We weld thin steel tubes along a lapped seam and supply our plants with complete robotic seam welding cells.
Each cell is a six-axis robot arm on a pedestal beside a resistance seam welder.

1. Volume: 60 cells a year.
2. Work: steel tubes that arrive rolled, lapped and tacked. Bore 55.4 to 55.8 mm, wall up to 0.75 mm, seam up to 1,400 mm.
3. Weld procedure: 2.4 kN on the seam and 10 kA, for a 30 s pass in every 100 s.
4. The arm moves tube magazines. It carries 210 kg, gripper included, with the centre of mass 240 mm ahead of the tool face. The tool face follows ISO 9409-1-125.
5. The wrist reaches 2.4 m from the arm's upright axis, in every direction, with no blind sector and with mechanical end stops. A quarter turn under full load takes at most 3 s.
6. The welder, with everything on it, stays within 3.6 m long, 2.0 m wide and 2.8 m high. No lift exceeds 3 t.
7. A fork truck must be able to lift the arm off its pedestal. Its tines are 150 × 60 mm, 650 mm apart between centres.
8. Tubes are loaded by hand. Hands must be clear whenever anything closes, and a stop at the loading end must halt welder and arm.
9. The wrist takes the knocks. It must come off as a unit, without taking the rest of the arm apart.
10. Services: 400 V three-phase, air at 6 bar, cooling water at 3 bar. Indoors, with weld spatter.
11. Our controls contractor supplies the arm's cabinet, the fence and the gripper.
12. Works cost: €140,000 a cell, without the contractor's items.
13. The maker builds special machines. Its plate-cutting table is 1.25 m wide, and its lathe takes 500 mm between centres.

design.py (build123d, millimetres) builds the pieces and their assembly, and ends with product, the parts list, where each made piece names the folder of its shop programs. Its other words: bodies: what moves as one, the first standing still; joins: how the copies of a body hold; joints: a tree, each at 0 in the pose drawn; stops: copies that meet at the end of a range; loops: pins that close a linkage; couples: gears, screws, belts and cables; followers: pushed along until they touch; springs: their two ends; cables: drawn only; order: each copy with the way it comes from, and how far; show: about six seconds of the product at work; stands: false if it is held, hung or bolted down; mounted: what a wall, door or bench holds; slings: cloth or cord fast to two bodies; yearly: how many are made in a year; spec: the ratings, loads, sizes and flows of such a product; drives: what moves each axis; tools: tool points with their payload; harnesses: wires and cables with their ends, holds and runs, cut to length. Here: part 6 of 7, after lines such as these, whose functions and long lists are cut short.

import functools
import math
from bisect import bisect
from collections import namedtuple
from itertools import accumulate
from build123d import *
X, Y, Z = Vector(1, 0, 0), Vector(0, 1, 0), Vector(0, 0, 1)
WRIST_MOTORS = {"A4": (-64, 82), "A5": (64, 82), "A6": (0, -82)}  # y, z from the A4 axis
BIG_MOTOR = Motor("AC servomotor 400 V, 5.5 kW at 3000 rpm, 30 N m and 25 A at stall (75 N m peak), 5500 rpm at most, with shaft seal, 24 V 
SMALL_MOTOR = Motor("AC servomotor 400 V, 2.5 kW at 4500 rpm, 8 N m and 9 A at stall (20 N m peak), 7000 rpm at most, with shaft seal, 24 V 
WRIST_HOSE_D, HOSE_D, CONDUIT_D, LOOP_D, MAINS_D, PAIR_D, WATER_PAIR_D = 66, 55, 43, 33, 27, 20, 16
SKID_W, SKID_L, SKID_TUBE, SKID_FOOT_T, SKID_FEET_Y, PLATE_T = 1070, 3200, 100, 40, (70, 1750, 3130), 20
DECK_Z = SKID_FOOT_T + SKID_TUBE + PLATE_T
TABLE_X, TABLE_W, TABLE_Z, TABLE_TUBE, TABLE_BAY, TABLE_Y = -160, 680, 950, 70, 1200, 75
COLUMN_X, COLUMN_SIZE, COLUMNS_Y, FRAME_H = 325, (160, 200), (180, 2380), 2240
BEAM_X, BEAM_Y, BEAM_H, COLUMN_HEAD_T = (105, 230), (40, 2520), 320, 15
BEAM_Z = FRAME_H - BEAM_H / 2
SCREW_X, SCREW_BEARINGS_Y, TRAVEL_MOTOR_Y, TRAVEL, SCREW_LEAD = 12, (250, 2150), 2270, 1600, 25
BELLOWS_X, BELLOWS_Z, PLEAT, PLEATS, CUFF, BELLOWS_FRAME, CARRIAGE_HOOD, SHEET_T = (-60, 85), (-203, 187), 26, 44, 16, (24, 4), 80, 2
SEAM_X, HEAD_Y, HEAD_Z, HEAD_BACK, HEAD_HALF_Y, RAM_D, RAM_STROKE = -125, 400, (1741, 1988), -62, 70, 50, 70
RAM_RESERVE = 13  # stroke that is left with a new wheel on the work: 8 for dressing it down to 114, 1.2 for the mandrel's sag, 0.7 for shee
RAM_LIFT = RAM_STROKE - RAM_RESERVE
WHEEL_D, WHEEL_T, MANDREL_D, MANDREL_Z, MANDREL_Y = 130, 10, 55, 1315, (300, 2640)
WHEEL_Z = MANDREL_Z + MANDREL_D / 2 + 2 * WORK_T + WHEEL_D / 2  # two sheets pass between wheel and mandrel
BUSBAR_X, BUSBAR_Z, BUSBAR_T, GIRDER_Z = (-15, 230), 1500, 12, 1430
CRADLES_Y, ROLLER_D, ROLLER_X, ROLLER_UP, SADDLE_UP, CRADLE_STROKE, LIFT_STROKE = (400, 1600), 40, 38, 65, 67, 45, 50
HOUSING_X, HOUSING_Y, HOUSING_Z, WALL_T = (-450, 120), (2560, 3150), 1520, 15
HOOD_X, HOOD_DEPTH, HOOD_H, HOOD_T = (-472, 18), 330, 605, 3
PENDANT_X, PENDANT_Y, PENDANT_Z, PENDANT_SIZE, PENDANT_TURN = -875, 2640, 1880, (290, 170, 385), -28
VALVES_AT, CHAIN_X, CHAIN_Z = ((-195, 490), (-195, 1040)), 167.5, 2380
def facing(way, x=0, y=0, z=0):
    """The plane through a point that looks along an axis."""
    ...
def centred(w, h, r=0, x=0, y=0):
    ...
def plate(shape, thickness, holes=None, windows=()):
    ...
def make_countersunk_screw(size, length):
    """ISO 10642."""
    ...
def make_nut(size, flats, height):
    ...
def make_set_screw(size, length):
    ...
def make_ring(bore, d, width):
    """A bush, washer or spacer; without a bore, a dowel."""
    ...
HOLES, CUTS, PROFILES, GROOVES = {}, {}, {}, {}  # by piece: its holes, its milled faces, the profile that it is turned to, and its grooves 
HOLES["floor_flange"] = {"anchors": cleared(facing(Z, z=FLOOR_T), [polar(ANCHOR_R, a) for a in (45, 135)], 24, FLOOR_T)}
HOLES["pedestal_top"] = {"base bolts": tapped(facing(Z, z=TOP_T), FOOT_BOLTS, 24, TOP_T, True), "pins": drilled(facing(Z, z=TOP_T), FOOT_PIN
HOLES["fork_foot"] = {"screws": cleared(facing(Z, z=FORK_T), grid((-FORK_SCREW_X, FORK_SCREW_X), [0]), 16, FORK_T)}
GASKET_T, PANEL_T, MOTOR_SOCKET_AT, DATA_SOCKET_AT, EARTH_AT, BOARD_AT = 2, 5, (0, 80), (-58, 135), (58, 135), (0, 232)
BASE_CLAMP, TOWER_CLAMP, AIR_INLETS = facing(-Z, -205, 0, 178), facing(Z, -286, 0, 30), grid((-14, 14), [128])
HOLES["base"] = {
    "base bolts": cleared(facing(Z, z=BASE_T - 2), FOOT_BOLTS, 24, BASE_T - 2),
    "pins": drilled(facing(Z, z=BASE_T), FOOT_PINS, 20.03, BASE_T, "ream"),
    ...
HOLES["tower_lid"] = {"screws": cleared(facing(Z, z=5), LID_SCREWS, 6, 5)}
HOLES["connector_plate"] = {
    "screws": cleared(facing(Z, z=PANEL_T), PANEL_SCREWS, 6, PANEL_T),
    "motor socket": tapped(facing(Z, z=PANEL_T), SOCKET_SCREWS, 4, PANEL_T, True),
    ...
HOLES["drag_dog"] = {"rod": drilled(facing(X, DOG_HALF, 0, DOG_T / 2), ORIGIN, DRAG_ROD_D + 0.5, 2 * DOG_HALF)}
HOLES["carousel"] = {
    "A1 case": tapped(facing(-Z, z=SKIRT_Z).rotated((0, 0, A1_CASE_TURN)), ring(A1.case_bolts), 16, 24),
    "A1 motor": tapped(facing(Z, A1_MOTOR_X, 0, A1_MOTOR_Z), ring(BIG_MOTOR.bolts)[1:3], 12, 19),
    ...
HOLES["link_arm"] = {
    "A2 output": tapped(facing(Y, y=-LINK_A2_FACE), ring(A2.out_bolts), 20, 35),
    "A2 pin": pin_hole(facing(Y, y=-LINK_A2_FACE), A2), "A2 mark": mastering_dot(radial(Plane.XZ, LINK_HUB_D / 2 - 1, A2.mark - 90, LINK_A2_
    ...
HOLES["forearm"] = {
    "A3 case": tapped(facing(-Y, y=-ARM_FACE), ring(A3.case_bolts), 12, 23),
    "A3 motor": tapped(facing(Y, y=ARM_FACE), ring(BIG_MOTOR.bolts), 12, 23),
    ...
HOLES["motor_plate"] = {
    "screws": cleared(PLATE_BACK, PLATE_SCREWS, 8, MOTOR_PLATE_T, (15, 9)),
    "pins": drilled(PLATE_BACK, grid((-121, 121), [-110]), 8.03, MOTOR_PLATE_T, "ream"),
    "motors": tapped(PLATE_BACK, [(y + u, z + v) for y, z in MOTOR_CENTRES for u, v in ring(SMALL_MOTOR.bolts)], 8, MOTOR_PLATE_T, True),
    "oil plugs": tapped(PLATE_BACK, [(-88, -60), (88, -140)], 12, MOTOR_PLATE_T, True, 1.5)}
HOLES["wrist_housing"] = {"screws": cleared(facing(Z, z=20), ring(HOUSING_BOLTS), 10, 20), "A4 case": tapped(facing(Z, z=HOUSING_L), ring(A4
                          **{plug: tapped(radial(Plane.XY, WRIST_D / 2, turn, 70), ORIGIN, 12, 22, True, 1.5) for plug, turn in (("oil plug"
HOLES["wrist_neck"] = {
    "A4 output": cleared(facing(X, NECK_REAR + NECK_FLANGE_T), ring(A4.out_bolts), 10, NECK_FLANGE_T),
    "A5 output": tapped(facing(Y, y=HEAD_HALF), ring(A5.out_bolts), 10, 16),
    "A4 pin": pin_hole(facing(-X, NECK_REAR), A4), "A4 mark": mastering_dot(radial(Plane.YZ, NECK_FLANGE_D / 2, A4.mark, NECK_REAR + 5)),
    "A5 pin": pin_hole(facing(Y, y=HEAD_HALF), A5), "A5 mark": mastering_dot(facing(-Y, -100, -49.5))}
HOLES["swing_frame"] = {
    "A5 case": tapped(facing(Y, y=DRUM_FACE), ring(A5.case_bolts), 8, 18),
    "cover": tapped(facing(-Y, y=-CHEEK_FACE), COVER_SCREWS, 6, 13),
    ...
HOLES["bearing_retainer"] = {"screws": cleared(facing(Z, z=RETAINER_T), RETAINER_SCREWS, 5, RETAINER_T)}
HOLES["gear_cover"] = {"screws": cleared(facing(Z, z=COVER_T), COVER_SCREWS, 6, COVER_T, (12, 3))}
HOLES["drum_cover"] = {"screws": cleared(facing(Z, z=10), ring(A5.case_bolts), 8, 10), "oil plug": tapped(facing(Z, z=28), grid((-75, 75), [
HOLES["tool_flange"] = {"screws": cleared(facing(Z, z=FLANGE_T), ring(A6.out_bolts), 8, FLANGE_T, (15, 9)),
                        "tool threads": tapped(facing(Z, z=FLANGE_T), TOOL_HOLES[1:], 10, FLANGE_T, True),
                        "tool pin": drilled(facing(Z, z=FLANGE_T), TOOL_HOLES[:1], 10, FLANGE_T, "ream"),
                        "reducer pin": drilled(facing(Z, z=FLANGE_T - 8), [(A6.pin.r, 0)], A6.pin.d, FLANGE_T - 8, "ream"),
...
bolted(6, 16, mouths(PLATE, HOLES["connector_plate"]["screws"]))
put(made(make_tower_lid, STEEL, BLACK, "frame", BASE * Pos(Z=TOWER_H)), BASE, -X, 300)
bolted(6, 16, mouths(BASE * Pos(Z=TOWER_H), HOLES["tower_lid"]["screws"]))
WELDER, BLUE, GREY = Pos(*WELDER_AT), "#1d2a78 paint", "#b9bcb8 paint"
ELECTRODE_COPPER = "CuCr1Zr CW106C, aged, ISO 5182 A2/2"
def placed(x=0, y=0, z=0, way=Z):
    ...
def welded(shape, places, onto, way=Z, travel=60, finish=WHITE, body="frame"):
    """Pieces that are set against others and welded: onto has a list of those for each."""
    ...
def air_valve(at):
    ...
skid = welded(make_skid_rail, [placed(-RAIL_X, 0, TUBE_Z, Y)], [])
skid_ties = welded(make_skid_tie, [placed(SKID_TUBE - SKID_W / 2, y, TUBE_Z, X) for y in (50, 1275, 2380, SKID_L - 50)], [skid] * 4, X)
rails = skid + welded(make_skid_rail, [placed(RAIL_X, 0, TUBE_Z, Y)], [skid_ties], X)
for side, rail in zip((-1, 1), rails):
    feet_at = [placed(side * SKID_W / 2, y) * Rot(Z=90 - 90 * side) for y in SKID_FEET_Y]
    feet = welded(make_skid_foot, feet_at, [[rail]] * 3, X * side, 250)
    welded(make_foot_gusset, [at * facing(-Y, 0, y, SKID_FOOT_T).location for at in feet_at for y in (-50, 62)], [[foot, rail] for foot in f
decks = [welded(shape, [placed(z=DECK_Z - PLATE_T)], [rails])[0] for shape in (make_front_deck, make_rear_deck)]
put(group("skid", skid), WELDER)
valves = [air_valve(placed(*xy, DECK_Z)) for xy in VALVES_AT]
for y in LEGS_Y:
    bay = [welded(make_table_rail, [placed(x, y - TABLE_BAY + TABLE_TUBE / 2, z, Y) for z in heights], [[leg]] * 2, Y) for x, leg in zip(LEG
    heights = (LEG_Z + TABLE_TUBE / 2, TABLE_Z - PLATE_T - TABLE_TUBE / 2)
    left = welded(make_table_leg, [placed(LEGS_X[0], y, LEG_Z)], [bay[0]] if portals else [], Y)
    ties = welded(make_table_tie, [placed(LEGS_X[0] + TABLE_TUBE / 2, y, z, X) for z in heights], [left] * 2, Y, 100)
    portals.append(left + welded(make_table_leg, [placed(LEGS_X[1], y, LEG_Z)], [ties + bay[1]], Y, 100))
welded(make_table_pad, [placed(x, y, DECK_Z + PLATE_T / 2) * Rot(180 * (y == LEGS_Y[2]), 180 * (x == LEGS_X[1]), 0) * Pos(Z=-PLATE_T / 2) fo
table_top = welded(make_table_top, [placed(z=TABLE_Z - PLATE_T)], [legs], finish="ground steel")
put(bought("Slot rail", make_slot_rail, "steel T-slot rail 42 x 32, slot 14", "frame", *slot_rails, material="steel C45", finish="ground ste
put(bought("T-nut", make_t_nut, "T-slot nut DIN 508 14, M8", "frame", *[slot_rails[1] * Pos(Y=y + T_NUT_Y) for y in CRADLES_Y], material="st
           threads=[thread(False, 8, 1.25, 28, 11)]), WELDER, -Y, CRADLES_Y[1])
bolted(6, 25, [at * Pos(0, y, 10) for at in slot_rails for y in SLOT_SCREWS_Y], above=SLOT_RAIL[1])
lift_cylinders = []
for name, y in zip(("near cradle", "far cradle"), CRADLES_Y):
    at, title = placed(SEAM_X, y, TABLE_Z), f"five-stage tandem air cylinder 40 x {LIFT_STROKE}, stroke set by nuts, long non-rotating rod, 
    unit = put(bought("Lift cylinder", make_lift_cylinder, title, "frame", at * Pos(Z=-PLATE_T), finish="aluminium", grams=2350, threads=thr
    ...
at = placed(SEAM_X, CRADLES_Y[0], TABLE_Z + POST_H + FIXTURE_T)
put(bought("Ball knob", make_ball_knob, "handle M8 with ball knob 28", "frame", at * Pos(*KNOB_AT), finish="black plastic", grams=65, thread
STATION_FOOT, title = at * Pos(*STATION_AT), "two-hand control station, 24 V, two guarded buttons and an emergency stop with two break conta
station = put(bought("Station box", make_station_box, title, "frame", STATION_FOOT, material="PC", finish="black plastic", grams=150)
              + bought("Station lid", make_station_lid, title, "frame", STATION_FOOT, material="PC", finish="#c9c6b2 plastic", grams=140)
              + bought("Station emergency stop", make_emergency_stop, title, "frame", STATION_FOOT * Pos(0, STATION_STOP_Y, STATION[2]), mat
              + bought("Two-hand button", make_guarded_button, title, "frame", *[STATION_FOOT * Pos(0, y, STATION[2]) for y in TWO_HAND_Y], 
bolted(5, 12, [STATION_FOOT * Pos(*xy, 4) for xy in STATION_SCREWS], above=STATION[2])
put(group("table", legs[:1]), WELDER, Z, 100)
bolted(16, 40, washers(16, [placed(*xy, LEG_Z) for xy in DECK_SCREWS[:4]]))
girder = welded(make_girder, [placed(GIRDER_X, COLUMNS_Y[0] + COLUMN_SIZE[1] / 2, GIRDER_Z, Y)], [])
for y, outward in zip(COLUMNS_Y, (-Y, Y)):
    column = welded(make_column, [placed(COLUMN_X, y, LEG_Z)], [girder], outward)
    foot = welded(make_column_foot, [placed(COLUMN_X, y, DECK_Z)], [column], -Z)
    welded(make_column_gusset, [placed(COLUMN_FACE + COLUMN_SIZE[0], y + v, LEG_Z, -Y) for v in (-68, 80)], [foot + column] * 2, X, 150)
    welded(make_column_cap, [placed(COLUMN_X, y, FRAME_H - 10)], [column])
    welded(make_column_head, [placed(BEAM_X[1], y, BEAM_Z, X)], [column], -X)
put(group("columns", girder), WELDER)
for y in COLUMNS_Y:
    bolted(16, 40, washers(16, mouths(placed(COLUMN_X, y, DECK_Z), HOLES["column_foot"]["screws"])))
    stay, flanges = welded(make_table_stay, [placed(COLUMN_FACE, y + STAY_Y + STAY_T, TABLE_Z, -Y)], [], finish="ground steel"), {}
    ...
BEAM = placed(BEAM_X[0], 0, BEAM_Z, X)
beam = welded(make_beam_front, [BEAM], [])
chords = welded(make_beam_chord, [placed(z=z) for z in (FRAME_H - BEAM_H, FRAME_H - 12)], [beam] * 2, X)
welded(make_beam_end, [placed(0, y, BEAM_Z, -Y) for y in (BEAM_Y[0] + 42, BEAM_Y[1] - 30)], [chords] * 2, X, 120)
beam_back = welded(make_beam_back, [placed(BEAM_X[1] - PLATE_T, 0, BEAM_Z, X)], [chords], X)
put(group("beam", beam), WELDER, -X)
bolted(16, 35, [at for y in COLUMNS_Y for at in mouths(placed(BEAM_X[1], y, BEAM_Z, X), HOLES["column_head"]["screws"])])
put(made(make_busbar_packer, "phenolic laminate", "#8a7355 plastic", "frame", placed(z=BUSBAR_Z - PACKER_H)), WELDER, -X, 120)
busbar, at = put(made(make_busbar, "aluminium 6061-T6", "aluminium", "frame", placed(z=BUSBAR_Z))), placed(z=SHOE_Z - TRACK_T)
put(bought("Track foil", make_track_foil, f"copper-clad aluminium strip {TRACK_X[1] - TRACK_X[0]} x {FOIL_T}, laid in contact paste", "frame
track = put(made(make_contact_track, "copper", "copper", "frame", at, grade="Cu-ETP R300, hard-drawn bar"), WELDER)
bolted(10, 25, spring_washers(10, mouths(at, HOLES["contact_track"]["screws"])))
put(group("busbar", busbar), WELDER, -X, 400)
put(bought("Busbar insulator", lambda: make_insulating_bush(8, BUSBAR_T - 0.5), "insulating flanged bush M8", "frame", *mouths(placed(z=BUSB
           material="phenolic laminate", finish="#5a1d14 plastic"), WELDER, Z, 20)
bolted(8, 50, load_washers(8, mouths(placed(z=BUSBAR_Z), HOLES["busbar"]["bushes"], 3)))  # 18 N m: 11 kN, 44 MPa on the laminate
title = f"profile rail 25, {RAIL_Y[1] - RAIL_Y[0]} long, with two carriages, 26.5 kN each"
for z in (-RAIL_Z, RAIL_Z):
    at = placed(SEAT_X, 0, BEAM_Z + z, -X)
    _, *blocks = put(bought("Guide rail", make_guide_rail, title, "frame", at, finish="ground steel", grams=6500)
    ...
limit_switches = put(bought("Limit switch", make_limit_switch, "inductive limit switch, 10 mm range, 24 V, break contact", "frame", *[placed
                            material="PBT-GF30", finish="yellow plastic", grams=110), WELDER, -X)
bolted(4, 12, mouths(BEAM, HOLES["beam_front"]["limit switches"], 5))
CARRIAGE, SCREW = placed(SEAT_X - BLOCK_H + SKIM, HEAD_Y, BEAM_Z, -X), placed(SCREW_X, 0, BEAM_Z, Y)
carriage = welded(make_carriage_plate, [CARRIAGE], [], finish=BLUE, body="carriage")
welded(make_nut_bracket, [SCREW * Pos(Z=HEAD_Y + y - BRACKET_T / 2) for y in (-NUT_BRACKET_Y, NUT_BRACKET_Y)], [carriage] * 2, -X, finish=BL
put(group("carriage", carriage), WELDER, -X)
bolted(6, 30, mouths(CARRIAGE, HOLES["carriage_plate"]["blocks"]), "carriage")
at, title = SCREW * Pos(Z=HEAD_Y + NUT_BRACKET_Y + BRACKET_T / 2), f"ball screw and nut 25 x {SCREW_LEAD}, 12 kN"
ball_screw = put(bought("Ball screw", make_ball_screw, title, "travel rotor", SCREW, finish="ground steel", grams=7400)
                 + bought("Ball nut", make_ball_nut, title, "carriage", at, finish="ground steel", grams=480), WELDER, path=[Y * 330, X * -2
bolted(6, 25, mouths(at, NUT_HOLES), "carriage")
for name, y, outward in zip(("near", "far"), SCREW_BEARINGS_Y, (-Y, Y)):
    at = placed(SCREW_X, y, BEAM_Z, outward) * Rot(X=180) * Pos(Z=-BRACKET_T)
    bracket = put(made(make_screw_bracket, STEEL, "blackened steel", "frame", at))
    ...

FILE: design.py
coupling = put(join(bought("Shaft coupling", make_shaft_coupling, "servo coupling 20 x 24 with clamp hubs, 30 N m", "travel rotor", SCREW * Pos(Z=SCREW_END), finish="aluminium", grams=300),
                    ball_screw[:1], "clamp"), SCREW)
at, TRAVEL_MOTOR = SCREW * Pos(Z=TRAVEL_MOTOR_Y - PLATE_T), placed(SCREW_X, TRAVEL_MOTOR_Y, BEAM_Z, -Y) * Rot(Z=180)
motor_bracket, BELLOWS_PLATE = put(made(make_motor_bracket, STEEL, "blackened steel", "frame", at)), placed(0, BELLOWS_Y[1] + SHEET_T, BEAM_Z, -Y)
put(made(make_bellows_plate, "stainless steel 304", "stainless steel", "frame", BELLOWS_PLATE), WELDER, -Y)
bolted(6, 12, mouths(BELLOWS_PLATE, HOLES["bellows_plate"]["screws"]))
put(group("motor bracket", motor_bracket), WELDER, -X, 200)
bolted(10, 30, mouths(at, HOLES["motor_bracket"]["screws"]))
travel_motor = put(servo("Wrist", TRAVEL_MOTOR, "frame", "travel rotor", TRAVEL_MOTOR * Rot(Z=180)), WELDER, Y, 320)
join(coupling, travel_motor[1:2], "clamp")
motor_screws(SMALL_MOTOR, TRAVEL_MOTOR, "frame")
JOINTS.append({"name": "travel", "type": "slide", "on": "frame", "moves": "carriage", "at": CARRIAGE.position, "axis": Y, "range": [0, TRAVEL]})
geared("travel rotor", "frame", SCREW, "travel", -360 / SCREW_LEAD, ball_screw, unit=True)
DRIVES.append({"joint": "travel", "by": travel_motor[:2], "rated": 1800, "peak": 2400, "speed": 150, "brake": True})  # the drive limits the peak to what the bearings take

# Head
HEAD, HEAD_PLATE = placed(SEAM_X, HEAD_Y), WELDER * Plane((HEAD_BACK, HEAD_Y, 0), -Y, -X).location
blue = dict(finish=BLUE, body="carriage")
head = welded(make_head_back, [HEAD_PLATE], [], **blue)
ram_guide = welded(make_ram_guide, [HEAD * Pos(Z=HEAD_Z[0])], [head], -X, **blue)
cheeks = welded(make_head_cheek, [HEAD * facing(-Y, y=y).location for y in (HEAD_T - HEAD_HALF_Y, HEAD_HALF_Y)], [head] * 2, -X, 130, **blue)
welded(make_head_roof, [HEAD * Pos(Z=HEAD_Z[1] - PLATE_T)], [head + cheeks], -X, 130, **blue)
welded(make_head_rib, [HEAD * facing(-Z, 0, -HEAD_HALF_Y, z).location for z in (1790, 1872, 1954)], [head + cheeks[:1]] * 3, -Y, **blue)
CHAIN_BRACKET = placed(0, HEAD_Y + 90, 0, -Y)
welded(make_chain_bracket, [CHAIN_BRACKET], [head], **blue)
bush("Ram bush", RAM_D, RAM_GUIDE_L, "carriage", HEAD * facing(-Z, z=HEAD_Z[0] + RAM_GUIDE_L).location, ram_guide)
RAM_CYLINDER, title = HEAD * Pos(Z=HEAD_Z[1]), f"air cylinder 63 x {RAM_STROKE}, stroke set by handwheel, two reed switches, 3110 N at 10 bar"
ram_cylinder = put(bought("Ram cylinder", make_ram_cylinder, title, "carriage", RAM_CYLINDER, finish="#27304a paint", grams=1940, threads=[thread(False, 14, 1.5, 290, 260)])
                   + bought("Ram piston", make_ram_piston, title, "ram", RAM_CYLINDER, finish="chrome", grams=1100, threads=[thread(True, 16, 2, RAM_Z[1] - HEAD_Z[1], RAM_Z[1] - HEAD_Z[1] - 24)])
                   + bought("Ram barrel", lambda: make_ring(63, 70, 144), title, "carriage", RAM_CYLINDER * Pos(Z=42), finish="aluminium", grams=280)
                   + bought("Stroke handwheel", make_stroke_handwheel, title, "carriage", RAM_CYLINDER, finish="chrome", grams=380, threads=[thread(True, 14, 1.5, 290, 262)]), WELDER, Z, 160)
bolted(8, 30, [RAM_CYLINDER * Pos(*xy, 12) for xy in RAM_CYLINDER_SCREWS], "carriage")
at = HEAD * facing(X, HEAD_COVER_X - HEAD_COVER_T / 2, 0, HEAD_Z[0]).location
put(made(make_head_cover, STEEL, BLUE, "carriage", at), WELDER, -X)
for holes in HOLES["head_cover"].values():
    bolted(6, 25, mouths(at, holes, HEAD_T), "carriage")
HEAD_STEPS = group("head", head)


def cover_end(y, outward):
    put(made(make_cover_end, "stainless steel 304", "stainless steel", "frame", placed(0, y + 1 + outward.Y, BEAM_Z, -Y)), WELDER, outward)
    bolted(6, 12, mouths(placed(0, y, BEAM_Z, outward), HOLES["cover_end"]["screws"]))


cover_end(BEAM_Y[0], -Y)
at, SLINGS = placed(0, 0, BEAM_Z, -Y), []
for end, name in enumerate(("Near bellows", "Far bellows")):
    cloth = put(bought(name, functools.partial(bellows, end), f"way bellows of spatter-proof cloth, {PLEATS} pleats, 150 to 2000 long, with a steel end frame", "frame", at, material="fabric",
                       finish="black fabric", grams=1500, threads=threads_of([BELLOWS_HOLES[end]])), WELDER, -X, 250)
    bolted(4, 6, mouths(at, BELLOWS_HOLES[end], SHEET_T))
    SLINGS.append([cloth[0], "frame", "carriage"])
join([sling[0] for sling in SLINGS], put(made(make_carriage_hood, "steel DC01", BLACK, "carriage", at * Pos(Z=-HEAD_Y)), WELDER, -X, 250), "glue")
for turn in (0, 180):
    at = placed(0, sum(COVER_Y) / 2, BEAM_Z, -Y) * Rot(X=turn)
    put(made(make_travel_cover, "steel DC01", BLACK, "frame", at), WELDER, -X, 200)
    bolted(6, 12, mouths(at, HOLES["travel_cover"]["screws"]))
cover_end(BEAM_Y[1], Y)
put(HEAD_STEPS, WELDER, -X, 300)
bolted(10, 40, mouths(HEAD_PLATE, HOLES["head_back"]["screws"]), "carriage")
valves.append(air_valve(placed(*RAM_VALVE_AT, FRAME_H)))
BOOSTER = placed(*BOOSTER_AT, FRAME_H)
booster = put(bought("Air booster", make_air_booster, "air pressure booster 1:2 with regulator, G1/4, 2 to 10 bar", "frame", BOOSTER, finish="aluminium", grams=900), BOOSTER)
bolted(6, 16, [BOOSTER * Pos(*xy, 6) for xy in VALVE_SCREWS])
HOLDS["chain foot"] = hose_clamp(LOOP_D, "frame", placed(CHAIN_X, CHAIN_CLAMP_Y, FRAME_H) * Rot(Z=90))
HOLDS["chain head"] = hose_clamp(LOOP_D, "carriage", placed(CHAIN_X, HEAD_Y + 90, CHAIN_Z) * Rot(Z=90))
HOLDS["cheek"] = hose_clamp(WATER_PAIR_D, "carriage", placed(SEAM_X, HEAD_Y + HEAD_HALF_Y, CHEEK_CLAMP_Z, Y) * Rot(Z=90))
put(made(make_ram, "steel C45", "chrome", "ram", HEAD * Pos(Z=RAM_Z[0])), WELDER, -Z, 160)
at = HEAD * Pos(Z=HEAD_Z[0] - RAM_KEY_T)
put(made(make_ram_key, "phosphor bronze", "bronze", "carriage", at), WELDER, -Y)
bolted(6, 20, mouths(at, HOLES["ram_key"]["screws"]), "carriage")


def lock_nut(at, way):
    return put(bought("Lock nut", lambda: make_nut(24, 36, 12), "ISO4035 M24x2", "ram", at, finish="blackened steel"), WELDER, way, 45)


at, RAM_FOOT = HEAD * Pos(Z=BLOCK_Z), HEAD * Pos(Z=RAM_FOOT_Z)
lock_nut(RAM_FOOT * Pos(Z=RAM_FOOT_T), -Z)  # holds the wheel in line with the seam
ram_foot = put(made(make_ram_foot, STEEL, BLUE, "ram", RAM_FOOT))
put(bought("Ram foot bush", lambda: make_insulating_bush(6, RAM_FOOT_T - 0.5), "insulating flanged bush M6", "ram", *mouths(RAM_FOOT, HOLES["ram_foot"]["bushes"]), material="phenolic laminate",
           finish="#5a1d14 plastic"), WELDER, Z, 40)
put(group("ram foot", ram_foot), WELDER, -Z)
put(made(make_ram_insulator, "phenolic laminate", "#5a1d14 plastic", "ram", at * Pos(Z=CURRENT_BLOCK[2])), WELDER, -Z)
put(made(make_current_block, "copper", "copper", "ram", at), WELDER, -Z)
bolted(6, 45, load_washers(6, mouths(RAM_FOOT, HOLES["ram_foot"]["bushes"], 3), "ram"), "ram")  # 7 N m: 6 kN, 34 MPa on the laminate
bolted(8, 12, mouths(at, HOLES["current_block"]["lug screws"]), "ram")


def water_plugs(frame, piece):
    for holes in (holes for name, holes in HOLES[piece].items() if name.startswith("water plug")):
        at = mouths(frame, holes, -1)[0]
        put(bought(f"Brass plug M{holes.d}", functools.partial(make_set_screw, holes.d, 8), f"brass taper plug DIN 906 M{holes.d} x 1", "ram", at, material="brass C360", finish="brass",
                   threads=[thread(True, holes.d, 1, 0, -8)]), at, Z, 14)


WHEEL, HANGER_FOOT = HEAD * facing(X, z=WHEEL_Z).location, HEAD * Pos(Z=SHOE_Z - HANGER_FOOT_T)
HANGER = WHEEL * Pos(Z=HANGER_X)
hanger = put(made(make_wheel_hanger, "copper", "copper", "ram", HANGER, grade=ELECTRODE_COPPER))
water_plugs(HANGER, "wheel_hanger")
put(made(make_hanger_foot, "copper", "copper", "ram", HANGER_FOOT, grade=ELECTRODE_COPPER), WELDER)
bolted(8, 25, spring_washers(8, mouths(HANGER_FOOT, HOLES["hanger_foot"]["hanger"]), "ram"), "ram")  # 20 N m: 12 kN, 63 MPa
WATER_AT = mouths(HANGER, HOLES["wheel_hanger"]["fittings"])
water_fittings = put(bought("Water fitting", lambda: make_fitting(10), "push-in fitting 8, M10 x 1", "ram", *WATER_AT, material="brass C360", finish="nickel", grams=20,
                            threads=[thread(True, 10, 1, 0, -10)]), WELDER, Y, 20)
# The pack of springs (20 N/mm) presses the shoe's middle with 315 N, or 1.6 N/cm2, and with 510 N (780 MPa) when the wheel is dressed down; the track gives way by 0.5.
at, title = HEAD * Pos(Z=SHOE_Z), "laminated current brush, 120 copper leaves 72 x 0.1, silver-graphite shoe, 7.5 kA without end"
brush = put(bought("Leaf brush", make_leaf_brush, title, "ram", at, material="copper", finish="copper")
            + bought("Brush shoe", make_brush_shoe, title, "brush shoe", at, material="copper", finish="copper"), WELDER)
SPRINGS = []
for leaf_at in (at * Pos(Z=k * SPRING_T) for k in range(SPRING_LEAVES)):
    leaf = put(made(make_brush_spring, "spring steel", "blackened steel", "ram", leaf_at * facing(-Y).location), WELDER)
    SPRINGS.append({"copy": leaf[0], "from": ["ram", point(leaf_at, -CURRENT_BLOCK[0] / 2, 0, LEAF_PAD)], "to": ["brush shoe", point(leaf_at, SPRING_TIP, 0, LEAF_T)]})
FOLLOWERS = [{"joint": "brush", "between": brush[1:] + track, "toward": -1}]
put(group("wheel hanger", hanger), WELDER, -X, 250)
bolted(10, 70, load_washers(10, mouths(HANGER_FOOT, HOLES["hanger_foot"]["screws"]), "ram"), "ram")  # 40 N m: 20 kN, 51 MPa
# The bush's twelve fingers bear all round on 31 cm2, with about 570 N in all, in contact grease. Its 5 microohms take 60 mV at 12 kA, and make 250 W between two water-cooled faces.
put(bought("Contact bush", make_contact_bush, f"slit contact cone {CONTACT_D} x {B6810.outside}, solid silver AgNi10", "ram", HANGER, material="copper", finish="silver", grams=245), WELDER, -X)
put(bought("Wave spring", make_wave_spring, f"wave spring for a {B6810.outside} bore, three waves, 5.7 free, 200 N at 3", "ram", HANGER * Pos(Z=B6810.width), material="stainless spring steel 301",
           finish="stainless steel", flexible=True), WELDER, -X)
axle = put(made(make_wheel_axle, "copper", "silver", "electrode wheel", WHEEL, grade=ELECTRODE_COPPER))
front_rings = bearing(B6810, HANGER, "ram", "electrode wheel", Z, 60)  # carries 4.1 kN of its static 6.1, and the rear one 1.4 of 2.9
put(group("axle", axle), WELDER, -X, 80)
for outer, inner in (front_rings, bearing(B6805, WHEEL * Pos(Z=HANGER_END - B6805.width), "ram", "electrode wheel", Z, 15)):
    join(outer, hanger, "press")
    join(inner, axle, "press")
circlip("electrode wheel", WHEEL * Pos(Z=HANGER_END), axle)
o_rings("Port O-ring", *PORT_RING, "ram", mouths(HANGER, HOLES["wheel_hanger"]["ports"], HOLES["wheel_hanger"]["ports"].sink[1] / 2), 20)
at = WHEEL * Pos(Z=HANGER_END)
water_head = put(made(make_water_head, "brass C360", BLACK, "ram", at))
put(join(made(make_water_lance, "brass C360", "brass", "ram", WHEEL), water_head, "solder"), WELDER, -X, 20)
water_plugs(at, "water_head")
o_rings("Lance O-ring", LANCE_RINGS[0][0], WATER_CORD, "ram", [WHEEL * facing(-Z, z=z + width / 2).location for _, z, width in LANCE_RINGS], 20)
put(group("water head", water_head), WELDER, X)
bolted(5, 20, mouths(at, HOLES["water_head"]["screws"]), "ram", 8)
o_rings("Wheel O-ring", WHEEL_RING[0], WATER_CORD, "electrode wheel", [WHEEL * facing(-Z, z=WHEEL_RING[1] + WHEEL_RING[2] / 2).location], 10)
put(made(make_electrode_wheel, "copper", "copper", "electrode wheel", WHEEL, grade=ELECTRODE_COPPER), WELDER, -X)
put(bought("Wheel screw", lambda: make_countersunk_screw(6, 20), "ISO10642 M6x20", "electrode wheel", *mouths(WHEEL, HOLES["electrode_wheel"]["screws"]), finish="blackened steel"), WELDER, -X, 25)
JOINTS.append({"name": "ram", "type": "slide", "on": "carriage", "moves": "ram", "at": RAM_CYLINDER.position, "axis": Z, "range": [-RAM_RESERVE, RAM_LIFT]})
DRIVES.append({"joint": "ram", "by": ram_cylinder[:2], "rated": 2950, "peak": 3110, "speed": 150})  # with the ram's weight, and less the brush's spring, the wheel presses with 2.7 kN
JOINTS.append({"name": "brush", "type": "slide", "on": "ram", "moves": "brush shoe", "at": point(HEAD, SHOE_X, 0, SHOE_Z), "axis": Z, "range": [-SPRING_SET, RAM_RESERVE + 0.5]})
hinge("electrode wheel", "ram", "electrode wheel", WHEEL)

# Secondary circuit, 12 kA at 35% duty (7.1 kA without end) for two sheets of up to 0.75: transformer, strap, busbar, track, brush, hanger, contact bush, axle, wheel, the work, mandrel, and back.
# Both sides are insulated from the machine, and one bond earths the mandrel's terminal.
WALL, ROOF = placed(0, HOUSING_Y[0] + WALL_T, 0, -Y), placed(z=HOUSING_Z)
housing_floor = welded(make_housing_floor, [placed(z=DECK_Z)], [])
housing_wall = welded(make_housing_wall, [WALL], [housing_floor])
ribs = welded(make_housing_rib, [placed(x, way=X) for x in RIBS_X], [housing_floor + housing_wall] * 2)
posts = welded(make_corner_post, [placed(x, way=X) for x in (HOUSING_X[0], HOUSING_X[1] - 12)], [housing_floor] * 2)
welded(make_housing_roof, [ROOF], [housing_wall + ribs + posts])
BOND, WORK_BOND, TERMINAL_BOND = placed(RIBS_X[1], *BOND_AT, -X), placed(RIBS_X[0] + RIB_T, *BOND_AT, X), mouths(WELDER, TRANSFORMER_HOLES["earth"])[0]
bond_screw, work_bond_screw = (screws("Earth screw", 8, 12, "frame", [at], "brass") for at in (BOND, WORK_BOND))
put(group("transformer housing", housing_floor), WELDER, Y, 700)
bolted(16, 35, washers(16, mouths(placed(z=DECK_Z), HOLES["housing_floor"]["screws"])))
put(made(make_face_panel, "steel DC01", YELLOW, "frame", WALL * Pos(Z=WALL_T)), WELDER, -X, 600)
bolted(6, 12, mouths(WALL * Pos(Z=WALL_T), HOLES["face_panel"]["screws"]))
HOOD = placed(0, HOUSING_Y[0], HOUSING_Z + WALL_T)
hood = put(made(make_hood_front, "steel DC01", YELLOW, "frame", HOOD))
hood_back = put(made(make_hood_back, "steel DC01", YELLOW, "frame", HOOD * Plane.YZ.location))
battens = welded(make_hood_batten, [HOOD * facing(-Y, 0, HOOD_T + HOOD_BATTEN_T, z).location for z in HOOD_CORNERS_Z], [hood_back] * 2, -Y, finish=YELLOW)
welded(make_hood_upright, [HOOD * facing(-Y, x, HOOD_T + HOOD_BATTEN_T, HOOD_H / 2).location for x in HOOD_CORNERS_X], [battens] * 2, -Y, finish=YELLOW)
welded(make_nut_strip, [ROOF * Pos(x, 0, WALL_T + HOOD_T) for x in HOOD_SCREWS_X], [hood_back] * 2, Z, 20, finish=YELLOW)
welded(make_hood_post, [HOOD * facing(X, HOOD_X[0] + HOOD_T).location], [hood_back], -X, finish=YELLOW)
places = [HOOD * Pos(*xy, HOOD_H) for xy in HOOD_EYES]
put(bought("Eye bolt", make_eye_bolt, "lifting eye bolt DIN 580 M12", "frame", *places, finish="zinc steel", grams=180, threads=[thread(True, 12, 1.75, 0, -20.5)]), WELDER, Z, 25)
put(bought("Eye nut", lambda: make_nut(12, 18, 10.8), "ISO4032 M12", "frame", *[at * facing(-Z, z=-HOOD_T).location for at in places], finish="zinc steel"), WELDER, -Z, 25)
put(group("hood back", hood_back), WELDER, Y, 350)

put(join(bought("Rating plate", lambda: plate(centred(*RATING_PLATE, 3), 1), "self-adhesive anodised rating plate", "frame", HOOD * facing(-Y, *RATING_PLATE_AT).location,
                material="aluminium 1050-H14", finish=BLACK), hood, "glue"), WELDER, -Y, 10)
screws("Hood screw", 5, 10, "frame", mouths(HOOD, HOLES["hood_front"]["corners"]), "zinc steel")
GROMMET = HOOD * facing(Y, GROMMET_X, HOOD_DEPTH, GROMMET_Z).location
put(bought("Grommet", make_grommet, "cable grommet 16 in 25", "frame", GROMMET, material="rubber CR", finish="black rubber"), GROMMET)
put(group("hood", hood), WELDER, Y, 700)
controller = put(bought("Weld controller", make_weld_controller, "water-cooled 1 kHz weld inverter, 400 V, with 100 A main circuit breaker, safety and two-hand relays, sequence control and axis amplifier", "frame", ROOF * Pos(Z=WALL_T), finish=BLACK, grams=28000,
                        threads=threads_of([CONTROLLER_HOLES])), WELDER, Y, 700)
bolted(6, 25, mouths(ROOF, HOLES["housing_roof"]["screws"]))
transformer = put(bought("Transformer", make_transformer, "water-cooled 1 kHz welding transformer with rectifier, thermal cut-out and clamp terminal, 90 kVA at half duty, 9 V", "frame", WELDER, finish=GREY, grams=120000, threads=threads_of(TRANSFORMER_HOLES.values())), WELDER, Y, 650)
bolted(16, 35, mouths(WALL, HOLES["housing_wall"]["transformer"]))
terminal_screw = screws("Earth screw", 8, 12, "frame", [TERMINAL_BOND], "brass")
at = placed(z=BUSBAR_Z - BUSBAR_T)
put(made(make_busbar_strap, "copper", "tin", "frame", at), WELDER, path=[Y * -90, X * -600])
bolted(10, 25, spring_washers(10, [mouth for holes in HOLES["busbar_strap"].values() for mouth in mouths(at, holes)]))
ORDER[-2:] = [{"put": [copy], "path": [Z * -290, X * -700 if k < 2 else Y * 650]} for step in ORDER[-2:] for k, copy in enumerate(step["put"])]
at = placed(SEAM_X, HOUSING_Y[0] - INSULATOR_T, MANDREL_Z, -Y)
mandrel = put(made(make_mandrel, "copper", "copper", "frame", placed(SEAM_X, MANDREL_Y[0], MANDREL_Z, Y), grade=ELECTRODE_COPPER))
put(join(made(make_mandrel_flange, "phosphor bronze", "bronze", "frame", at), mandrel, "glue"), WELDER, Y, 200)  # retaining compound, as brazing would soften the mandrel's root
put(bought("Water plug", lambda: make_set_screw(18, 18), "socket pressure plug M18 x 1.5", "frame", placed(SEAM_X, MANDREL_Y[0], MANDREL_Z, -Y), material="brass C360", finish="brass",
           threads=[thread(True, 18, 1.5, 0, -18)]), WELDER, -Y, 25)
put(made(make_mandrel_insulator, "phenolic laminate", "#5a1d14 plastic", "frame", at * Pos(Z=-INSULATOR_T)), WELDER, Y, 120)
put(bought("Insulating bush", lambda: make_insulating_bush(12, MANDREL_FLANGE_T - 1), "insulating flanged bush M12", "frame", *mouths(at, HOLES["mandrel_flange"]["screws"]), material="phenolic laminate", finish="#5a1d14 plastic"), at, Z, 2300)
places = load_washers(12, mouths(at, HOLES["mandrel_flange"]["screws"], 3))
put(group("mandrel", mandrel), WELDER, path=[Y * -110, X * -800])
screws("Mandrel screw", 12, 70, "frame", places)  # 60 N m: 25 kN, 49 MPa on the laminate; the mandrel's weight adds 2.6 kN
ORDER[-1:] = [{**ORDER[-1], "put": [copy]} for copy in ORDER[-1]["put"]]
join(transformer, mandrel, "clamp")
JUNCTION = placed(SEAM_X, MANDREL_Y[1], MANDREL_Z, Y)
junction = put(bought("Water junction", make_water_junction, "cascade water junction M18 x 1.5 with tube 10", "frame", JUNCTION, material="brass C360", finish="brass",
                      threads=[thread(True, 18, 1.5, 0, -18)]), WELDER, Y, MANDREL_L)
middle, shells, SHELL_AT = Pos(SHELL_MIDDLE[0], 0, SHELL_MIDDLE[1]), [], WELDER * SHELL_BACK.location
for at in (WELDER, WELDER * middle * Rot(Y=180) * middle.inverse()):
    shells += put(made(make_housing_shell, "steel DC01", WHITE, "frame", at), WELDER, Y, 650)
    bolted(6, 12, mouths(at, HOLES["housing_shell"]["screws"]))
    if at is WELDER:
        put(made(make_seam_batten, STEEL, "zinc steel", "frame", placed(SHELL_MIDDLE[0], HOUSING_Y[1] - 2, 0, -Y)), WELDER, path=[X * -120, Y * 100])
    bolted(6, 12, mouths(at, HOLES["housing_shell"]["batten"]))
for name, z in zip(("upper cleat", "lower cleat"), CLEATS_Z):
    HOLDS[name] = hose_clamp(MAINS_D, "frame", SHELL_AT * Pos(Y=-z) * Rot(Z=90))

# Pendant
at, title = HOOD * Pos(PENDANT_MOUNT.origin), "pendant enclosure with support arm"
PENDANT = placed(PENDANT_X, PENDANT_Y, PENDANT_Z) * Rot(Z=PENDANT_TURN)
PENDANT_FRONT = PENDANT * facing(-Y, y=-PENDANT_SIZE[1] / 2).location
put(bought("Pendant arm", make_pendant_arm, title, "frame", at, finish=GREY, grams=5500)
    + bought("Pendant", make_pendant, title, "frame", PENDANT, finish="aluminium", grams=5000, threads=threads_of([PENDANT_HOLES]))
    + bought("Elbow cap", make_elbow_cap, title, "frame", *[at * Pos(x - side * 19, 0, 291) * Rot(Y=-45 * side) for x, side in PENDANT_ELBOWS], finish="black plastic", grams=15), WELDER, -X)
bolted(6, 20, mouths(HOOD, HOLES["hood_front"]["pendant arm"], 6))
front, controls = put(made(make_pendant_front, "aluminium 5052-H32", "#7b7068 paint", "frame", PENDANT_FRONT)), {}
at = PENDANT_FRONT * Pos(*SCREEN_AT, FRONT_T)
screen = put(bought("Touch screen", make_touch_screen, "7 inch touch panel, 24 V 8 W", "frame", at, finish="#3a2a30 plastic", grams=600, threads=threads_of([SCREEN_HOLES])), at)
bolted(4, 8, mouths(PENDANT_FRONT, HOLES["pendant_front"]["screen"]))
for name, (finish, places) in BUTTONS.items():
    shape, title = (make_emergency_stop, "two break contacts") if name == "Emergency stop" else (make_push_button, "24 V")
    copies = bought(name, shape, f"{name.lower()} 22 mm, {title}", "frame", *[PENDANT_FRONT * Pos(*xy, FRONT_T) for xy in places], material="PA6", finish=finish, grams=40, threads=[thread(True, 22, 1, 0, -16)])
    controls.update(zip(put(copies, at), places))
put(bought("Ring nut", lambda: make_nut(22, 27, 6), "ring nut M22 x 1", "frame", *[PENDANT_FRONT * Pos(*xy, -6) for xy in controls.values()], material="PA6", finish="black plastic",
           threads=[thread(False, 22, 1, 0, 6)]), at, -Z)
put(group("pendant front", front), at)
bolted(5, 12, mouths(PENDANT_FRONT, HOLES["pendant_front"]["screws"]))


# ---------------------------------------------------------------- wiring
# The arm's controller stands in a cabinet of its own, and its cables end at the connector plate.
# Drive rail: 400 V three-phase from the cabinet's six amplifiers, by the motor socket and a cable to each motor. At 1.2 N m/A the rated torques of A1 to A3 take 18.7, 25 and 19.1 A (55 A peak at most),
# and at 0.9 N m/A those of A4 to A6 up to 8.3 A (17 A peak). Rated torque holds up to a third of an axis's speed; above that it falls with the motor's power.
# Amplifiers and leads carry these currents without end. Holding the rated load at full reach takes 19 A on A2, with its counterbalance, and 16 A on A3.
# Brake rail: 24 V from the cabinet, 1 A a brake, on a pair in each motor cable. The brakes close without it.
# Board rail: 24 V 0.5 A by the data socket. The resolver board excites the six resolvers, reads them and the windings' sensors, and reports by RS-485.
# Welder: the weld controller feeds the transformer (500 V, 1 kHz), the travel motor (400 V 9 A), and at 24 V 2 A its brake, the valves, the switches and the pendant.
# It reads the travel's two limit switches (it homes on the near one), the ram's and the cradles' end switches, and the transformer's thermal cut-out.
# The emergency stops of the pendant and of the station at the loading end each have two contacts on the weld controller's safety relay, which cuts weld current, travel drive and valves,
# and stops the arm's cabinet by the interlock cable. Loaded by hand, cradles and wheel close only while both of the station's buttons are held (ISO 13851), from the table's end, 3.1 m from A1.
# The pendant's start button serves for setting up: its selector then holds the arm stopped by the same cable.
# Air at 6 bar and water come from the cell's panel, which stands with that cabinet and has the regulator and the pressure and flow switches, which lie in the enabling circuit; the fence is the works'.
# Without current, the valves lift the ram and lower the cradles.
HARNESSES = []
POWER_CORES = (("U", "black"), ("V", "brown"), ("W", "grey"), ("PE", "green-yellow"), ("BRAKE+", "red 1 mm2"), ("BRAKE-", "blue 1 mm2"))
# The arm's motor leads are loose, greased PTFE cores, which bear over 700 degrees of twist a metre, and its resolver cables 330; A1 asks 310 of the 600 mm that lie along its axis.
MOTOR_WIRES = {"A1": (6, 19), "A2": (10, 25), "A3": (6, 19.5), **{axis: (1.5, 8.5) for axis in WRIST_MOTORS}}  # mm2, amps without end
RESOLVER_CORES = (("EXC_P", "white"), ("EXC_N", "brown"), ("SIN_P{}", "green"), ("SIN_N{}", "yellow"), ("TEMP{}", "blue"), ("COS_P{}", "grey"), ("COS_N{}", "pink"), ("GND", "red"), ("SCREEN", "black"))
DATA_WIRES = (("+24V", "red"), ("GND", "black"), ("RS485_A", "white"), ("RS485_B", "green"))


def way(frame, *points):
    return [point(frame, *at) for at in points]


def wire_end(on, by, frame, at, out, **more):
    return {"on": on, "by": by, "at": point(frame, *at), "out": heading(frame, out), **more}


def tie(copy, frame, at, along=X):
    return {"tie": copy, "at": point(frame, *at), "along": heading(frame, along)}


def stuck(copy, x, y, z, along):
    """An adhesive mount on the welder."""
    return {"by": "tape", "on": copy, "at": point(WELDER, x, y, z), "along": along}


def motor_plugs(name, copy, motor, at, **more):
    return {f"{name} {kind}": wire_end(copy, f"M{size} {pins}", at, mouth, X, **more) for (kind, pins), (size, mouth) in zip((("power", 6), ("resolver", 12)), motor_sockets(motor))}


def power_cable(name, source, first):
    return {"kind": "6x1.5 screened robot cable", "d": 10, "from": source, "to": f"{name} power",
            "cores": [[net if net == "PE" else f"{name}_{net}", str(first + k), str(k + 1), colour, (7, 7, 7, 0, 1, 1)[k]] for k, (net, colour) in enumerate(POWER_CORES)]}


def motor_wires(axis, source, first):
    mm2, amps = MOTOR_WIRES[axis]
    return [[net if net == "PE" else f"{axis}_{net}", f"{source}.{first + k}", f"{axis} power.{k + 1}", f"{mm2 if k < 4 else 1} mm2 {colour.split()[0]} PTFE flex 600 V", (amps, amps, amps, 0, 1, 1)[k]]
            for k, (net, colour) in enumerate(POWER_CORES)]


def resolver_cable(name, source, index):
    return {"kind": "9x0.14 screened robot cable, four twisted pairs and drain wire", "d": 5.4, "from": source, "to": f"{name} resolver",
            "cores": [[net.format(index), str(k + 1), str(k + 1), colour, 0.05] for k, (net, colour) in enumerate(RESOLVER_CORES)]}


def switch_cable(switch, plug, skipped):
    return {"kind": "3x0.25 robot cable", "d": 4, "from": switch, "to": plug,
            "cores": [[f"{switch} {net}", str(k), str(skipped + k), colour, 0.02] for k, (net, colour) in enumerate((("24V", "brown"), ("0V", "blue"), ("signal", "black")), 1)]}


def pu_hose(start, end, d=10):
    return {"kind": f"PU hose {d}x{round(0.65 * d, 1)} black", "d": d, "from": start, "to": end}


def in_braid(*via):
    return {"via": list(via), "cover": "braid"}


def in_conduit(bore, *via):
    return {"via": list(via), "cover": f"conduit {bore}"}


ends = {"X30": wire_end(connector_plate[0], "heavy-duty 37", PLATE_FACE, (*MOTOR_SOCKET_AT, -14), -Z, drawn=motor_socket[0], after=PLATE_STEPS[0], amps=40, mm2=10),
        "earth": wire_end(earth_stud[0], "ring M8", PLATE, (*EARTH_AT, 0), -X, row=heading(PLATE, -Z))}
for k, axis in enumerate(MOTORS, 1):
    ends[f"J{k}"] = {"board": board[0], "ref": f"J{k}", "after": PLATE_STEPS[0], "keyed": "by its length and label"}
    ends.update(motor_plugs(axis, MOTORS[axis][0], *((BIG_MOTOR, MOTOR_AT[axis]) if k < 4 else (SMALL_MOTOR, MOTOR_AT[axis])), keyed="by its length and label", **({"exit": heading(ARM, X)} if k > 3 else {})))
HARNESSES.append({
    "name": "Cable set", "after": media_block[0], "ends": ends,
    "holds": {**{name: HOLDS[name] for name in ("base", "trunk", "inner twin", "hub", "recess", "elbow", "branch")},
              "left": tie(cable_bracket[0], BRACKET, (*TIE_AT, 9.5)), "wrist": tie(carrier[0], CARRIER, (*CARRIER_TIE_AT, 8.5))},
    "runs": [{"via": ["X30", 205, "base"], "cover": "ties"},
             {"via": ["base", 1400, *way(BASE, (-80, 0, 120), (-5, 8, 200), (0, 15, 470), (0, 20, 800), (-120, 65, 930), (-250, 95, 830)), "trunk"], "cover": "braid"},
             ["X30", 110, "earth"], *[[f"J{k}", length, "base"] for k, length in enumerate((200, 196, 194, 194, 196, 200), 1)],
             {"via": ["trunk", 330, *way(BASE, (-420, 100, 750), (-470, 165, 745), (-420, 232, 730)), "left"], "cover": "braid"},
             in_braid("left", 235, "A1 power"), ["left", 200, "A1 resolver"], in_braid("left", 520, "A2 power"), ["left", 535, "A2 resolver"],
             in_conduit(33, "trunk", 1150, *way(BASE, (-510, 105, 735), (-590, 40, 620), (-545, -115, 485), (-400, -255, 405), (-200, -292, 400)), "inner twin",
                        890, *way(BASE, (200, -285, 400), (400, -270, 440), (440, -265, 560)), "hub", 1140, *way(LINK, (300, -270, 0), (700, -280, 0), (980, -280, 0)), "recess",
                        1005, *way(LINK, (1250, -350, 0)), *way(ARM, (-20, -490, 90), (170, -500, 130), (310, -340, 137)), "elbow", 242, "branch"),
             *[in_braid("branch", length, *way(ARM, (310, 260, 170), (100, 370, 300)), f"A3 {kind}") for kind, length in (("power", 640), ("resolver", 580))],
             {"via": ["branch", 550, *way(ARM, (290, 200, 140), (150, 205, 140), (0, 190, 175)), "wrist"], "cover": "braid"},
             *[in_braid("wrist", length, f"{axis} {kind}") for axis, length in zip(WRIST_MOTORS, (360, 265, 430)) for kind in ("power", "resolver")]],
    "wires": [["PE", "X30.37", "earth.1", "10 mm2 green-yellow"], *[wire for k, axis in enumerate(MOTORS, 1) for wire in motor_wires(axis, "X30", 6 * k - 5)]],
    "cables": [resolver_cable(axis, f"J{k}", k) for k, axis in enumerate(MOTORS, 1)]})
HARNESSES.append({
    "name": "Data lead", "after": board[0], "runs": [{"via": ["X31", 120, "J7"], "cover": "twisted"}],
    "ends": {"X31": wire_end(connector_plate[0], "M23 6", PLATE_FACE, (*DATA_SOCKET_AT, -10), -Z, drawn=data_socket[0]), "J7": {"board": board[0], "ref": "J7"}},
    "wires": [[net, f"X31.{k}", f"J7.{k}", f"AWG22 {colour}", 0.5] for k, (net, colour) in enumerate(DATA_WIRES, 1)]})
HARNESSES.append({
    "name": "Hose package", "after": media_block[0], "holds": {name: HOLDS[name] for name in ("pair", "rear", "outer twin", "lower", "upper", "hose in")},
    "ends": {**{f"inlet {k}": wire_end(copy, "fitting", PLATE_FACE, (*xy, -14), -Z) for k, (copy, xy) in enumerate(zip(air_inlets, AIR_INLETS), 1)},
             **{f"block {k}": wire_end(media_block[0], "fitting", CARRIER, (575 + 30 * k, 240, -220), Z) for k in (1, 2)}},
    "runs": [*[[f"inlet {k}", 180, "pair"] for k in (1, 2)], ["pair", 1505, *way(BASE, (-110, -20, 60), (5, -25, 230), (15, -25, 470), (10, -30, 720), (-140, -25, 850), (-350, -5, 790)), "rear"],
             in_conduit(42, "rear", 1080, *way(BASE, (-615, -45, 720), (-630, -180, 570), (-515, -330, 445), (-300, -378, 412)), "outer twin",
                        930, *way(BASE, (200, -390, 405), (380, -400, 480), (390, -415, 630)), "lower", 652, "upper",
                        1330, *way(ARM, (90, -470, -60), (130, -640, -30), (390, -620, 40), (650, -370, 115)), "hose in"),
             *[["hose in", 490, *way(ARM, (688, 120, 120)), f"block {k}"] for k in (1, 2)]],
    "cables": [pu_hose(f"inlet {k}", f"block {k}") for k in (1, 2)]})

for valve, name, cylinder, y, (x, valve_y), (up, down) in zip(valves, ("Near", "Far"), lift_cylinders, CRADLES_Y, VALVES_AT, ((580, 540), (995, 940))):
    at = placed(x, valve_y, DECK_Z + 30)
    HARNESSES.append({
        "name": f"{name} lift hoses", "holds": {"join": {"at": point(WELDER, -110, valve_y - 30, 390), "along": Z}},
        "ends": {**{port: wire_end(valve, "fitting", at, (u, 0, 16), Z) for port, u in (("A", 34), ("B", 50))},
                 **{port: wire_end(cylinder, "fitting", WELDER, (SEAM_X + 25 * side, y, 790), X * side) for port, side in (("up", -1), ("down", 1))}},
        "runs": [["A", 205, "join", up, *way(WELDER, (-215, valve_y - 40, 480), (-295, (y + valve_y) / 2, 580), (-265, y, 710)), "up"],
                 ["B", 200, "join", down, *way(WELDER, (-55, valve_y - 40, 500), (30, (y + valve_y) / 2, 620), (-10, y, 740)), "down"]],
        "cables": [pu_hose("A", "up", 12), pu_hose("B", "down", 12)]})
ends = {f"drive {kind}": wire_end(controller[0], f"M23 {pins}", ROOF, (x, HOUSING_Y[0], 300), -Y) for kind, pins, x in (("power", 6, 60), ("resolver", 12, 100))}
ends.update(motor_plugs("travel", travel_motor[0], SMALL_MOTOR, TRAVEL_MOTOR))
for kind, length, cable in (("power", 525, power_cable("travel", "drive power", 1)), ("resolver", 600, resolver_cable("travel", "drive resolver", 7))):
    HARNESSES.append({"name": f"Travel {kind} cable", "ends": {name: end for name, end in ends.items() if kind in name}, "cables": [cable],
                      "runs": [[f"drive {kind}", length, *way(WELDER, (0, 2410, 1830), (-190, 2440, 1920)), f"travel {kind}"]]})

ends = {name: wire_end(copy, "M8 3", placed(BEAM_X[0], y, BEAM_Z + LIMIT_Z), (-10, 15 * out.Y, 0), out) for name, copy, y, out in zip(("near", "far"), limit_switches, LIMITS_Y, (Y, -Y))}
HARNESSES.append({
    "name": "Limit switch cables", "after": limit_switches[0], "ends": {**ends, "controller": wire_end(controller[0], "M12 8", ROOF, (170, HOUSING_Y[0], 300), -Y, after=controller[0])},
    "holds": {**{f"face {k}": stuck(beam[0], BEAM_X[0] - 4, y, BEAM_Z + LIMIT_Z, Y) for k, y in enumerate((*range(400, 1661, 180), 1900), 1)},
              "inside": {"at": point(WELDER, CHAIN_X, CHORD_WINDOWS_Y[2], BEAM_Z - 100), "along": Z}, "chord": stuck(chords[0], CHAIN_X, 1950, FRAME_H - BEAM_H - 6, Y),
              "chord end": stuck(chords[0], CHAIN_X, 2300, FRAME_H - BEAM_H - 6, Y)},
    "runs": [["near", 75, *[stage for k in range(1, 8) for stage in (f"face {k}", 181)], "face 8", 235, point(BEAM, CHORD_WINDOWS_Y[2] - 4, LIMIT_Z, PLATE_T / 2), "inside"],
             ["far", 175, "face 9", 235, point(BEAM, CHORD_WINDOWS_Y[2] + 4, LIMIT_Z, PLATE_T / 2), "inside"], {"via": ["inside", 235, "chord", 355, "chord end", 255, "controller"], "cover": "braid"}],
    "cables": [switch_cable(name, "controller", 3 * k) for k, name in enumerate(ends)]})

# The pendant's wires pass through its arm and the hood, and are held on its back wall, so that no terminal bears their weight.
CONTROLLER_BACK = HOOD * Pos(Y=HOOD_DEPTH)
ends = {"controller": wire_end(controller[0], "M23 19", CONTROLLER_BACK, (60, 0, GROMMET_Z), Y, fitted_in_place=True),
        "screen": wire_end(screen[0], "pluggable 3.81 4", PENDANT_FRONT, (*SCREEN_AT, FRONT_T - 35), -Z, row=heading(PENDANT_FRONT, X))}
nets = [("screen", k, net) for k, net in enumerate(("PANEL_24V", "PANEL_0V", "PANEL_A", "PANEL_B"), 1)]
for copy, xy in controls.items():
    stop = copy.startswith("Emergency")
    ends[copy] = wire_end(copy, "ferrule", PENDANT_FRONT, (*xy, FRONT_T - (45 if stop else 40)), -Z, row=heading(PENDANT_FRONT, X), pitch=5 if stop else 14)
    nets += [(copy, k, f"{copy} {k}") for k in range(1, 5 if stop else 3)]
HARNESSES.append({
    "name": "Pendant", "after": "Pendant-1", "ends": ends, "holds": {"fan-out": {"by": "tape", "on": "Pendant-1", "at": point(PENDANT, 0, PENDANT_SIZE[1] / 2 - 9, -110), "along": Z}},
    "runs": [{"via": ["controller", 2075, point(CONTROLLER_BACK, -10, 140, GROMMET_Z), GROMMET.position, point(GROMMET, 0, 0, -80),
                      *way(HOOD * Pos(PENDANT_MOUNT.origin), (60, 0, 0), (-50, 0, 5), (-60, 0, 130), (-70, 0, 262), (-230, 0, 272), (PENDANT_X - HOOD_X[0] + 10, 0, 262)),
                      point(PENDANT, 0, 0, 20), "fan-out"], "cover": "braid"},
             *[{"via": ["fan-out", length, point(PENDANT_FRONT, x * 0.7, min(y + 10, -150), -110), end], "cover": "ties"}
               for (end, (x, y)), length in zip({"screen": SCREEN_AT, **controls}.items(), (215, 255, 240, 255, 330, 340, 335))]],
    "wires": [[net, f"controller.{n}", f"{end}.{k}", "0.5 mm2 blue flex", 0.4] for n, (end, k, net) in enumerate(nets, 1)]})
HARNESSES.append({
    "name": "Transformer leads", "after": transformer[0], "runs": [{"via": ["inverter", 375, "primary"], "cover": "ties"}],
    "ends": {"inverter": wire_end(controller[0], "lead", ROOF, (*PRIMARY_AT, WALL_T), -Z, row=Y, pitch=22),
             "primary": wire_end(transformer[0], "ferrule", WELDER, (-20, PRIMARY_AT[1], 1220), X, row=Y, pitch=22)},
    "wires": [[net, f"inverter.{k}", f"primary.{k}", f"{size} flex", amps] for k, (net, size, amps) in enumerate((
        ("WELD_U", "70 mm2 black", 120), ("WELD_V", "70 mm2 brown", 120), ("PE", "35 mm2 green-yellow", 0)), 1)]})

at = ROOF * Pos(*SERVICE_AT, WALL_T)
HARNESSES.append({
    "name": "Earth bond", "after": transformer[0], "runs": [["inverter", 250, "frame"]], "wires": [["PE", "inverter.1", "frame.1", "16 mm2 green-yellow flex"]],
    "ends": {"inverter": wire_end(controller[0], "lead", at, (0, -25, 0), -Z), "frame": {"on": bond_screw[0], "by": "ring M8", "at": BOND.position, "out": Y, "row": -X}}})
HARNESSES.append({
    "name": "Secondary bond", "after": terminal_screw[0], "runs": [["terminal", 370, "frame"]], "wires": [["PE", "terminal.1", "frame.1", "35 mm2 green-yellow flex"]],
    "ends": {name: {"on": screw[0], "by": "ring M8", "at": at.position, "out": Z, "row": heading(at, Z)} for name, screw, at in (("terminal", terminal_screw, TERMINAL_BOND), ("frame", work_bond_screw, WORK_BOND))}})
HARNESSES.append({
    "name": "Cut-out lead", "after": transformer[0], "runs": [["inverter", 560, "cut-out"]],
    "ends": {"inverter": wire_end(controller[0], "lead", ROOF, (*CUT_OUT_AT, WALL_T), -Z), "cut-out": wire_end(transformer[0], "M12 4", WELDER, (-20, 2795, 1080), X)},
    "cables": [{"kind": "2x0.5 cable", "d": 5, "from": "inverter", "to": "cut-out", "cores": [["CUT_OUT_24V", "1", "1", "brown", 0.02], ["CUT_OUT", "2", "2", "white", 0.02]]}]})

STATION_NETS = [f"STATION_STOP_{contact}" for contact in ("A1", "A2", "B1", "B2")] + [f"{hand}_{contact}" for hand in ("LEFT", "RIGHT") for contact in ("COMMON", "MAKE", "BREAK")]
holds = {**{f"table {k}": stuck(table_top[0], -380, y, TABLE_Z + 4, Y) for k, y in enumerate(range(700, 2441, 290), 1)},
         **{f"wall {k}": stuck(housing_wall[0], x, HOUSING_Y[0] - 4, 900, X) for k, x in enumerate((-220, 40), 1)},
         **{f"shell {k}": stuck(shells[0], HOUSING_X[1] + 6, 2630, z, Z) for k, z in enumerate((1070, 1360), 1)}}
HARNESSES.append({
    "name": "Station cable", "holds": holds,
    "ends": {"station": wire_end(station[0], "lead", STATION_FOOT, (-STATION[0] / 2, 110, 14), -X), "controller": wire_end(controller[0], "M23 12", ROOF, (218, 2630, 120), X, exit=-Z)},
    "runs": [["station", *[step for stop in zip((285, *[291] * 6, 250, 261, 305, 291), holds) for step in stop], 325, "controller"]],
    "cables": [{"kind": "10x0.25 cable", "d": 6.8, "from": "station", "to": "controller", "cores": [
        [net, str(k), str(k), colour, 0.05] for k, (net, colour) in enumerate(zip(STATION_NETS, [colour for _, colour in RESOLVER_CORES] + ["violet"]), 1)]}]})

# One water circuit runs through inverter, transformer and mandrel in turn; a second one cools the wheel.
TRANSFORMER_BACK = HOUSING_Y[0] + WALL_T + 250
ends = {"inverter in": wire_end(controller[0], "fitting", at, (0, 0, 0), -Z), "inverter out": wire_end(controller[0], "fitting", at, (0, 25, 0), -Z),
        **{f"transformer {port}": wire_end(transformer[0], "fitting", WELDER, (x, TRANSFORMER_BACK, 1150), Y) for port, x in (("in", -80), ("out", -210))},
        "mandrel in": wire_end(junction[0], "fitting", JUNCTION, (0, 0, 50), Z), "mandrel out": wire_end(junction[0], "fitting", JUNCTION, (-12, 0, 20), -X)}
stations = ["panel", *ends, "panel"]
HARNESSES.append({
    "name": "Cooling hoses", "after": junction[0], "holds": {"skid": stuck(skid_ties[-1], SEAM_X, SKID_L - 70, SKID_FOOT_T - 12, Y), "riser": stuck(transformer[0], SEAM_X, TRANSFORMER_BACK + 9, 820, Z)},
    "ends": {**ends, "panel": {"by": "open", "at": point(WELDER, SEAM_X, SKID_L + 300, 14), "out": -Y}},
    "runs": [{"via": ["panel", 372, "skid", 925, point(WELDER, *WATER_WAY, DECK_Z), "riser"], "cover": "ties"},
             *[["riser", length, point(WELDER, x, TRANSFORMER_BACK + 90, z), end]
               for end, (length, x, z) in zip(ends, ((790, 20, 1250), (790, 40, 1250), (415, -90, 1070), (420, -190, 1070), (705, -125, 1230), (820, -240, 1260)))]],
    "cables": [pu_hose(*pair) for pair in zip(stations[::2], stations[1::2])]})

# Mains, air and water come from behind the skid.
HARNESSES.append({
    "name": "Mains cable", "holds": {name: HOLDS[name] for name in ("upper cleat", "lower cleat")},
    "ends": {"controller": wire_end(controller[0], "lead", CONTROLLER_BACK, (60, 0, 80), Y), "mains": {"by": "open", "at": point(WELDER, -250, SKID_L + 300, 14), "out": -Y}},
    "runs": [["controller", 640, point(WELDER, -50, SKID_L - 30, 1560), "upper cleat", 905, "lower cleat", 580, "mains"]],
    "cables": [{"kind": "4x35 cable", "d": 27.5, "from": "mains", "to": "controller", "cores": [
        [net, str(k), str(k), colour, 90 * (net != "PE")] for k, (net, colour) in enumerate((("L1", "brown"), ("L2", "black"), ("L3", "grey"), ("PE", "green-yellow")), 1)]}]})
ends, cables = {"main": {"by": "open", "at": point(WELDER, 212, SKID_L + 300, 14), "out": -Y}}, []
for k, (name, at) in enumerate((("near", placed(*VALVES_AT[0], DECK_Z)), ("far", placed(*VALVES_AT[1], DECK_Z)), ("ram", placed(*RAM_VALVE_AT, FRAME_H)))):
    side = 1 if name == "ram" else -1
    ends.update({f"{name} inlet": wire_end(valves[k], "fitting", at, (58 * side, 0, 30), X * side), f"{name} coil": wire_end(valves[k], "M12 4", at, (0, 0, 56), Z, exit=Y, keyed="label"),
                 f"{name} output": wire_end(controller[0], "M12 4", CONTROLLER_BACK, (130 + 35 * k, 0, 200), Y, keyed="label")})
    cables += [pu_hose("main", "booster in" if name == "ram" else f"{name} inlet", 12),
               {"kind": "2x0.5 cable", "d": 5, "from": f"{name} output", "to": f"{name} coil", "cores": [[f"{name} valve", "4", "4", "black", 0.13], ["VALVE_0V", "3", "3", "blue", 0.13]]}]
ends.update({**{port: wire_end(valves[2], "fitting", at, (u, 17, 30), Y) for port, u in (("A", 40), ("B", -40))},
             **{port: wire_end(ram_cylinder[0], "fitting", RAM_CYLINDER, (-15, 39, z), Y) for port, z in (("up", 28), ("down", 210))},
             **{port: wire_end(copy, "fitting", mouth, (0, 0, 22), Z) for port, copy, mouth in zip(("flow", "return"), water_fittings, WATER_AT)},
             "interlock": wire_end(controller[0], "M12 8", CONTROLLER_BACK, (165, 0, 270), Y, keyed="label")})
ends.update({f"booster {port}": wire_end(booster[0], "fitting", BOOSTER, (58, y, 38), X) for port, y in (("in", -15), ("out", 15))})
for name, x, switches in (("ram", 130, {end: wire_end(ram_cylinder[0], "lead", RAM_CYLINDER, (-39, -20, z + 7), Y) for end, z in zip(("ram down", "ram up"), REED_SWITCHES_Z)}),
                          ("cradle", 165, {end: wire_end(copy, "lead", WELDER, (SEAM_X, y - 25, 860), -Y) for end, copy, y in zip(("near up", "far up"), lift_cylinders, CRADLES_Y)})):
    ends.update({**switches, f"{name} switches": wire_end(controller[0], "M12 8", CONTROLLER_BACK, (x, 0, 130), Y, keyed="label")})
    cables += [switch_cable(end, f"{name} switches", 3 * k) for k, end in enumerate(switches)]
cables += [pu_hose("A", "down", 8), pu_hose("B", "up", 8), pu_hose("main", "flow", 8), pu_hose("return", "main", 8),
           {"kind": "8x0.25 cable", "d": 6, "from": "interlock", "to": "main", "cores": [[net, str(k), str(k + 4), colour, 0.1] for k, (net, (_, colour)) in enumerate(zip(
               ("STOP_A1", "STOP_A2", "STOP_B1", "STOP_B2", "ENABLE_A1", "ENABLE_A2", "ENABLE_B1", "ENABLE_B2"), RESOLVER_CORES), 1)]}]
HARNESSES.append({"name": "Booster hose", "ends": {end: ends.pop(end) for end in ("booster out", "ram inlet")}, "runs": [["booster out", 230, "ram inlet"]], "cables": [pu_hose("booster out", "ram inlet", 12)]})
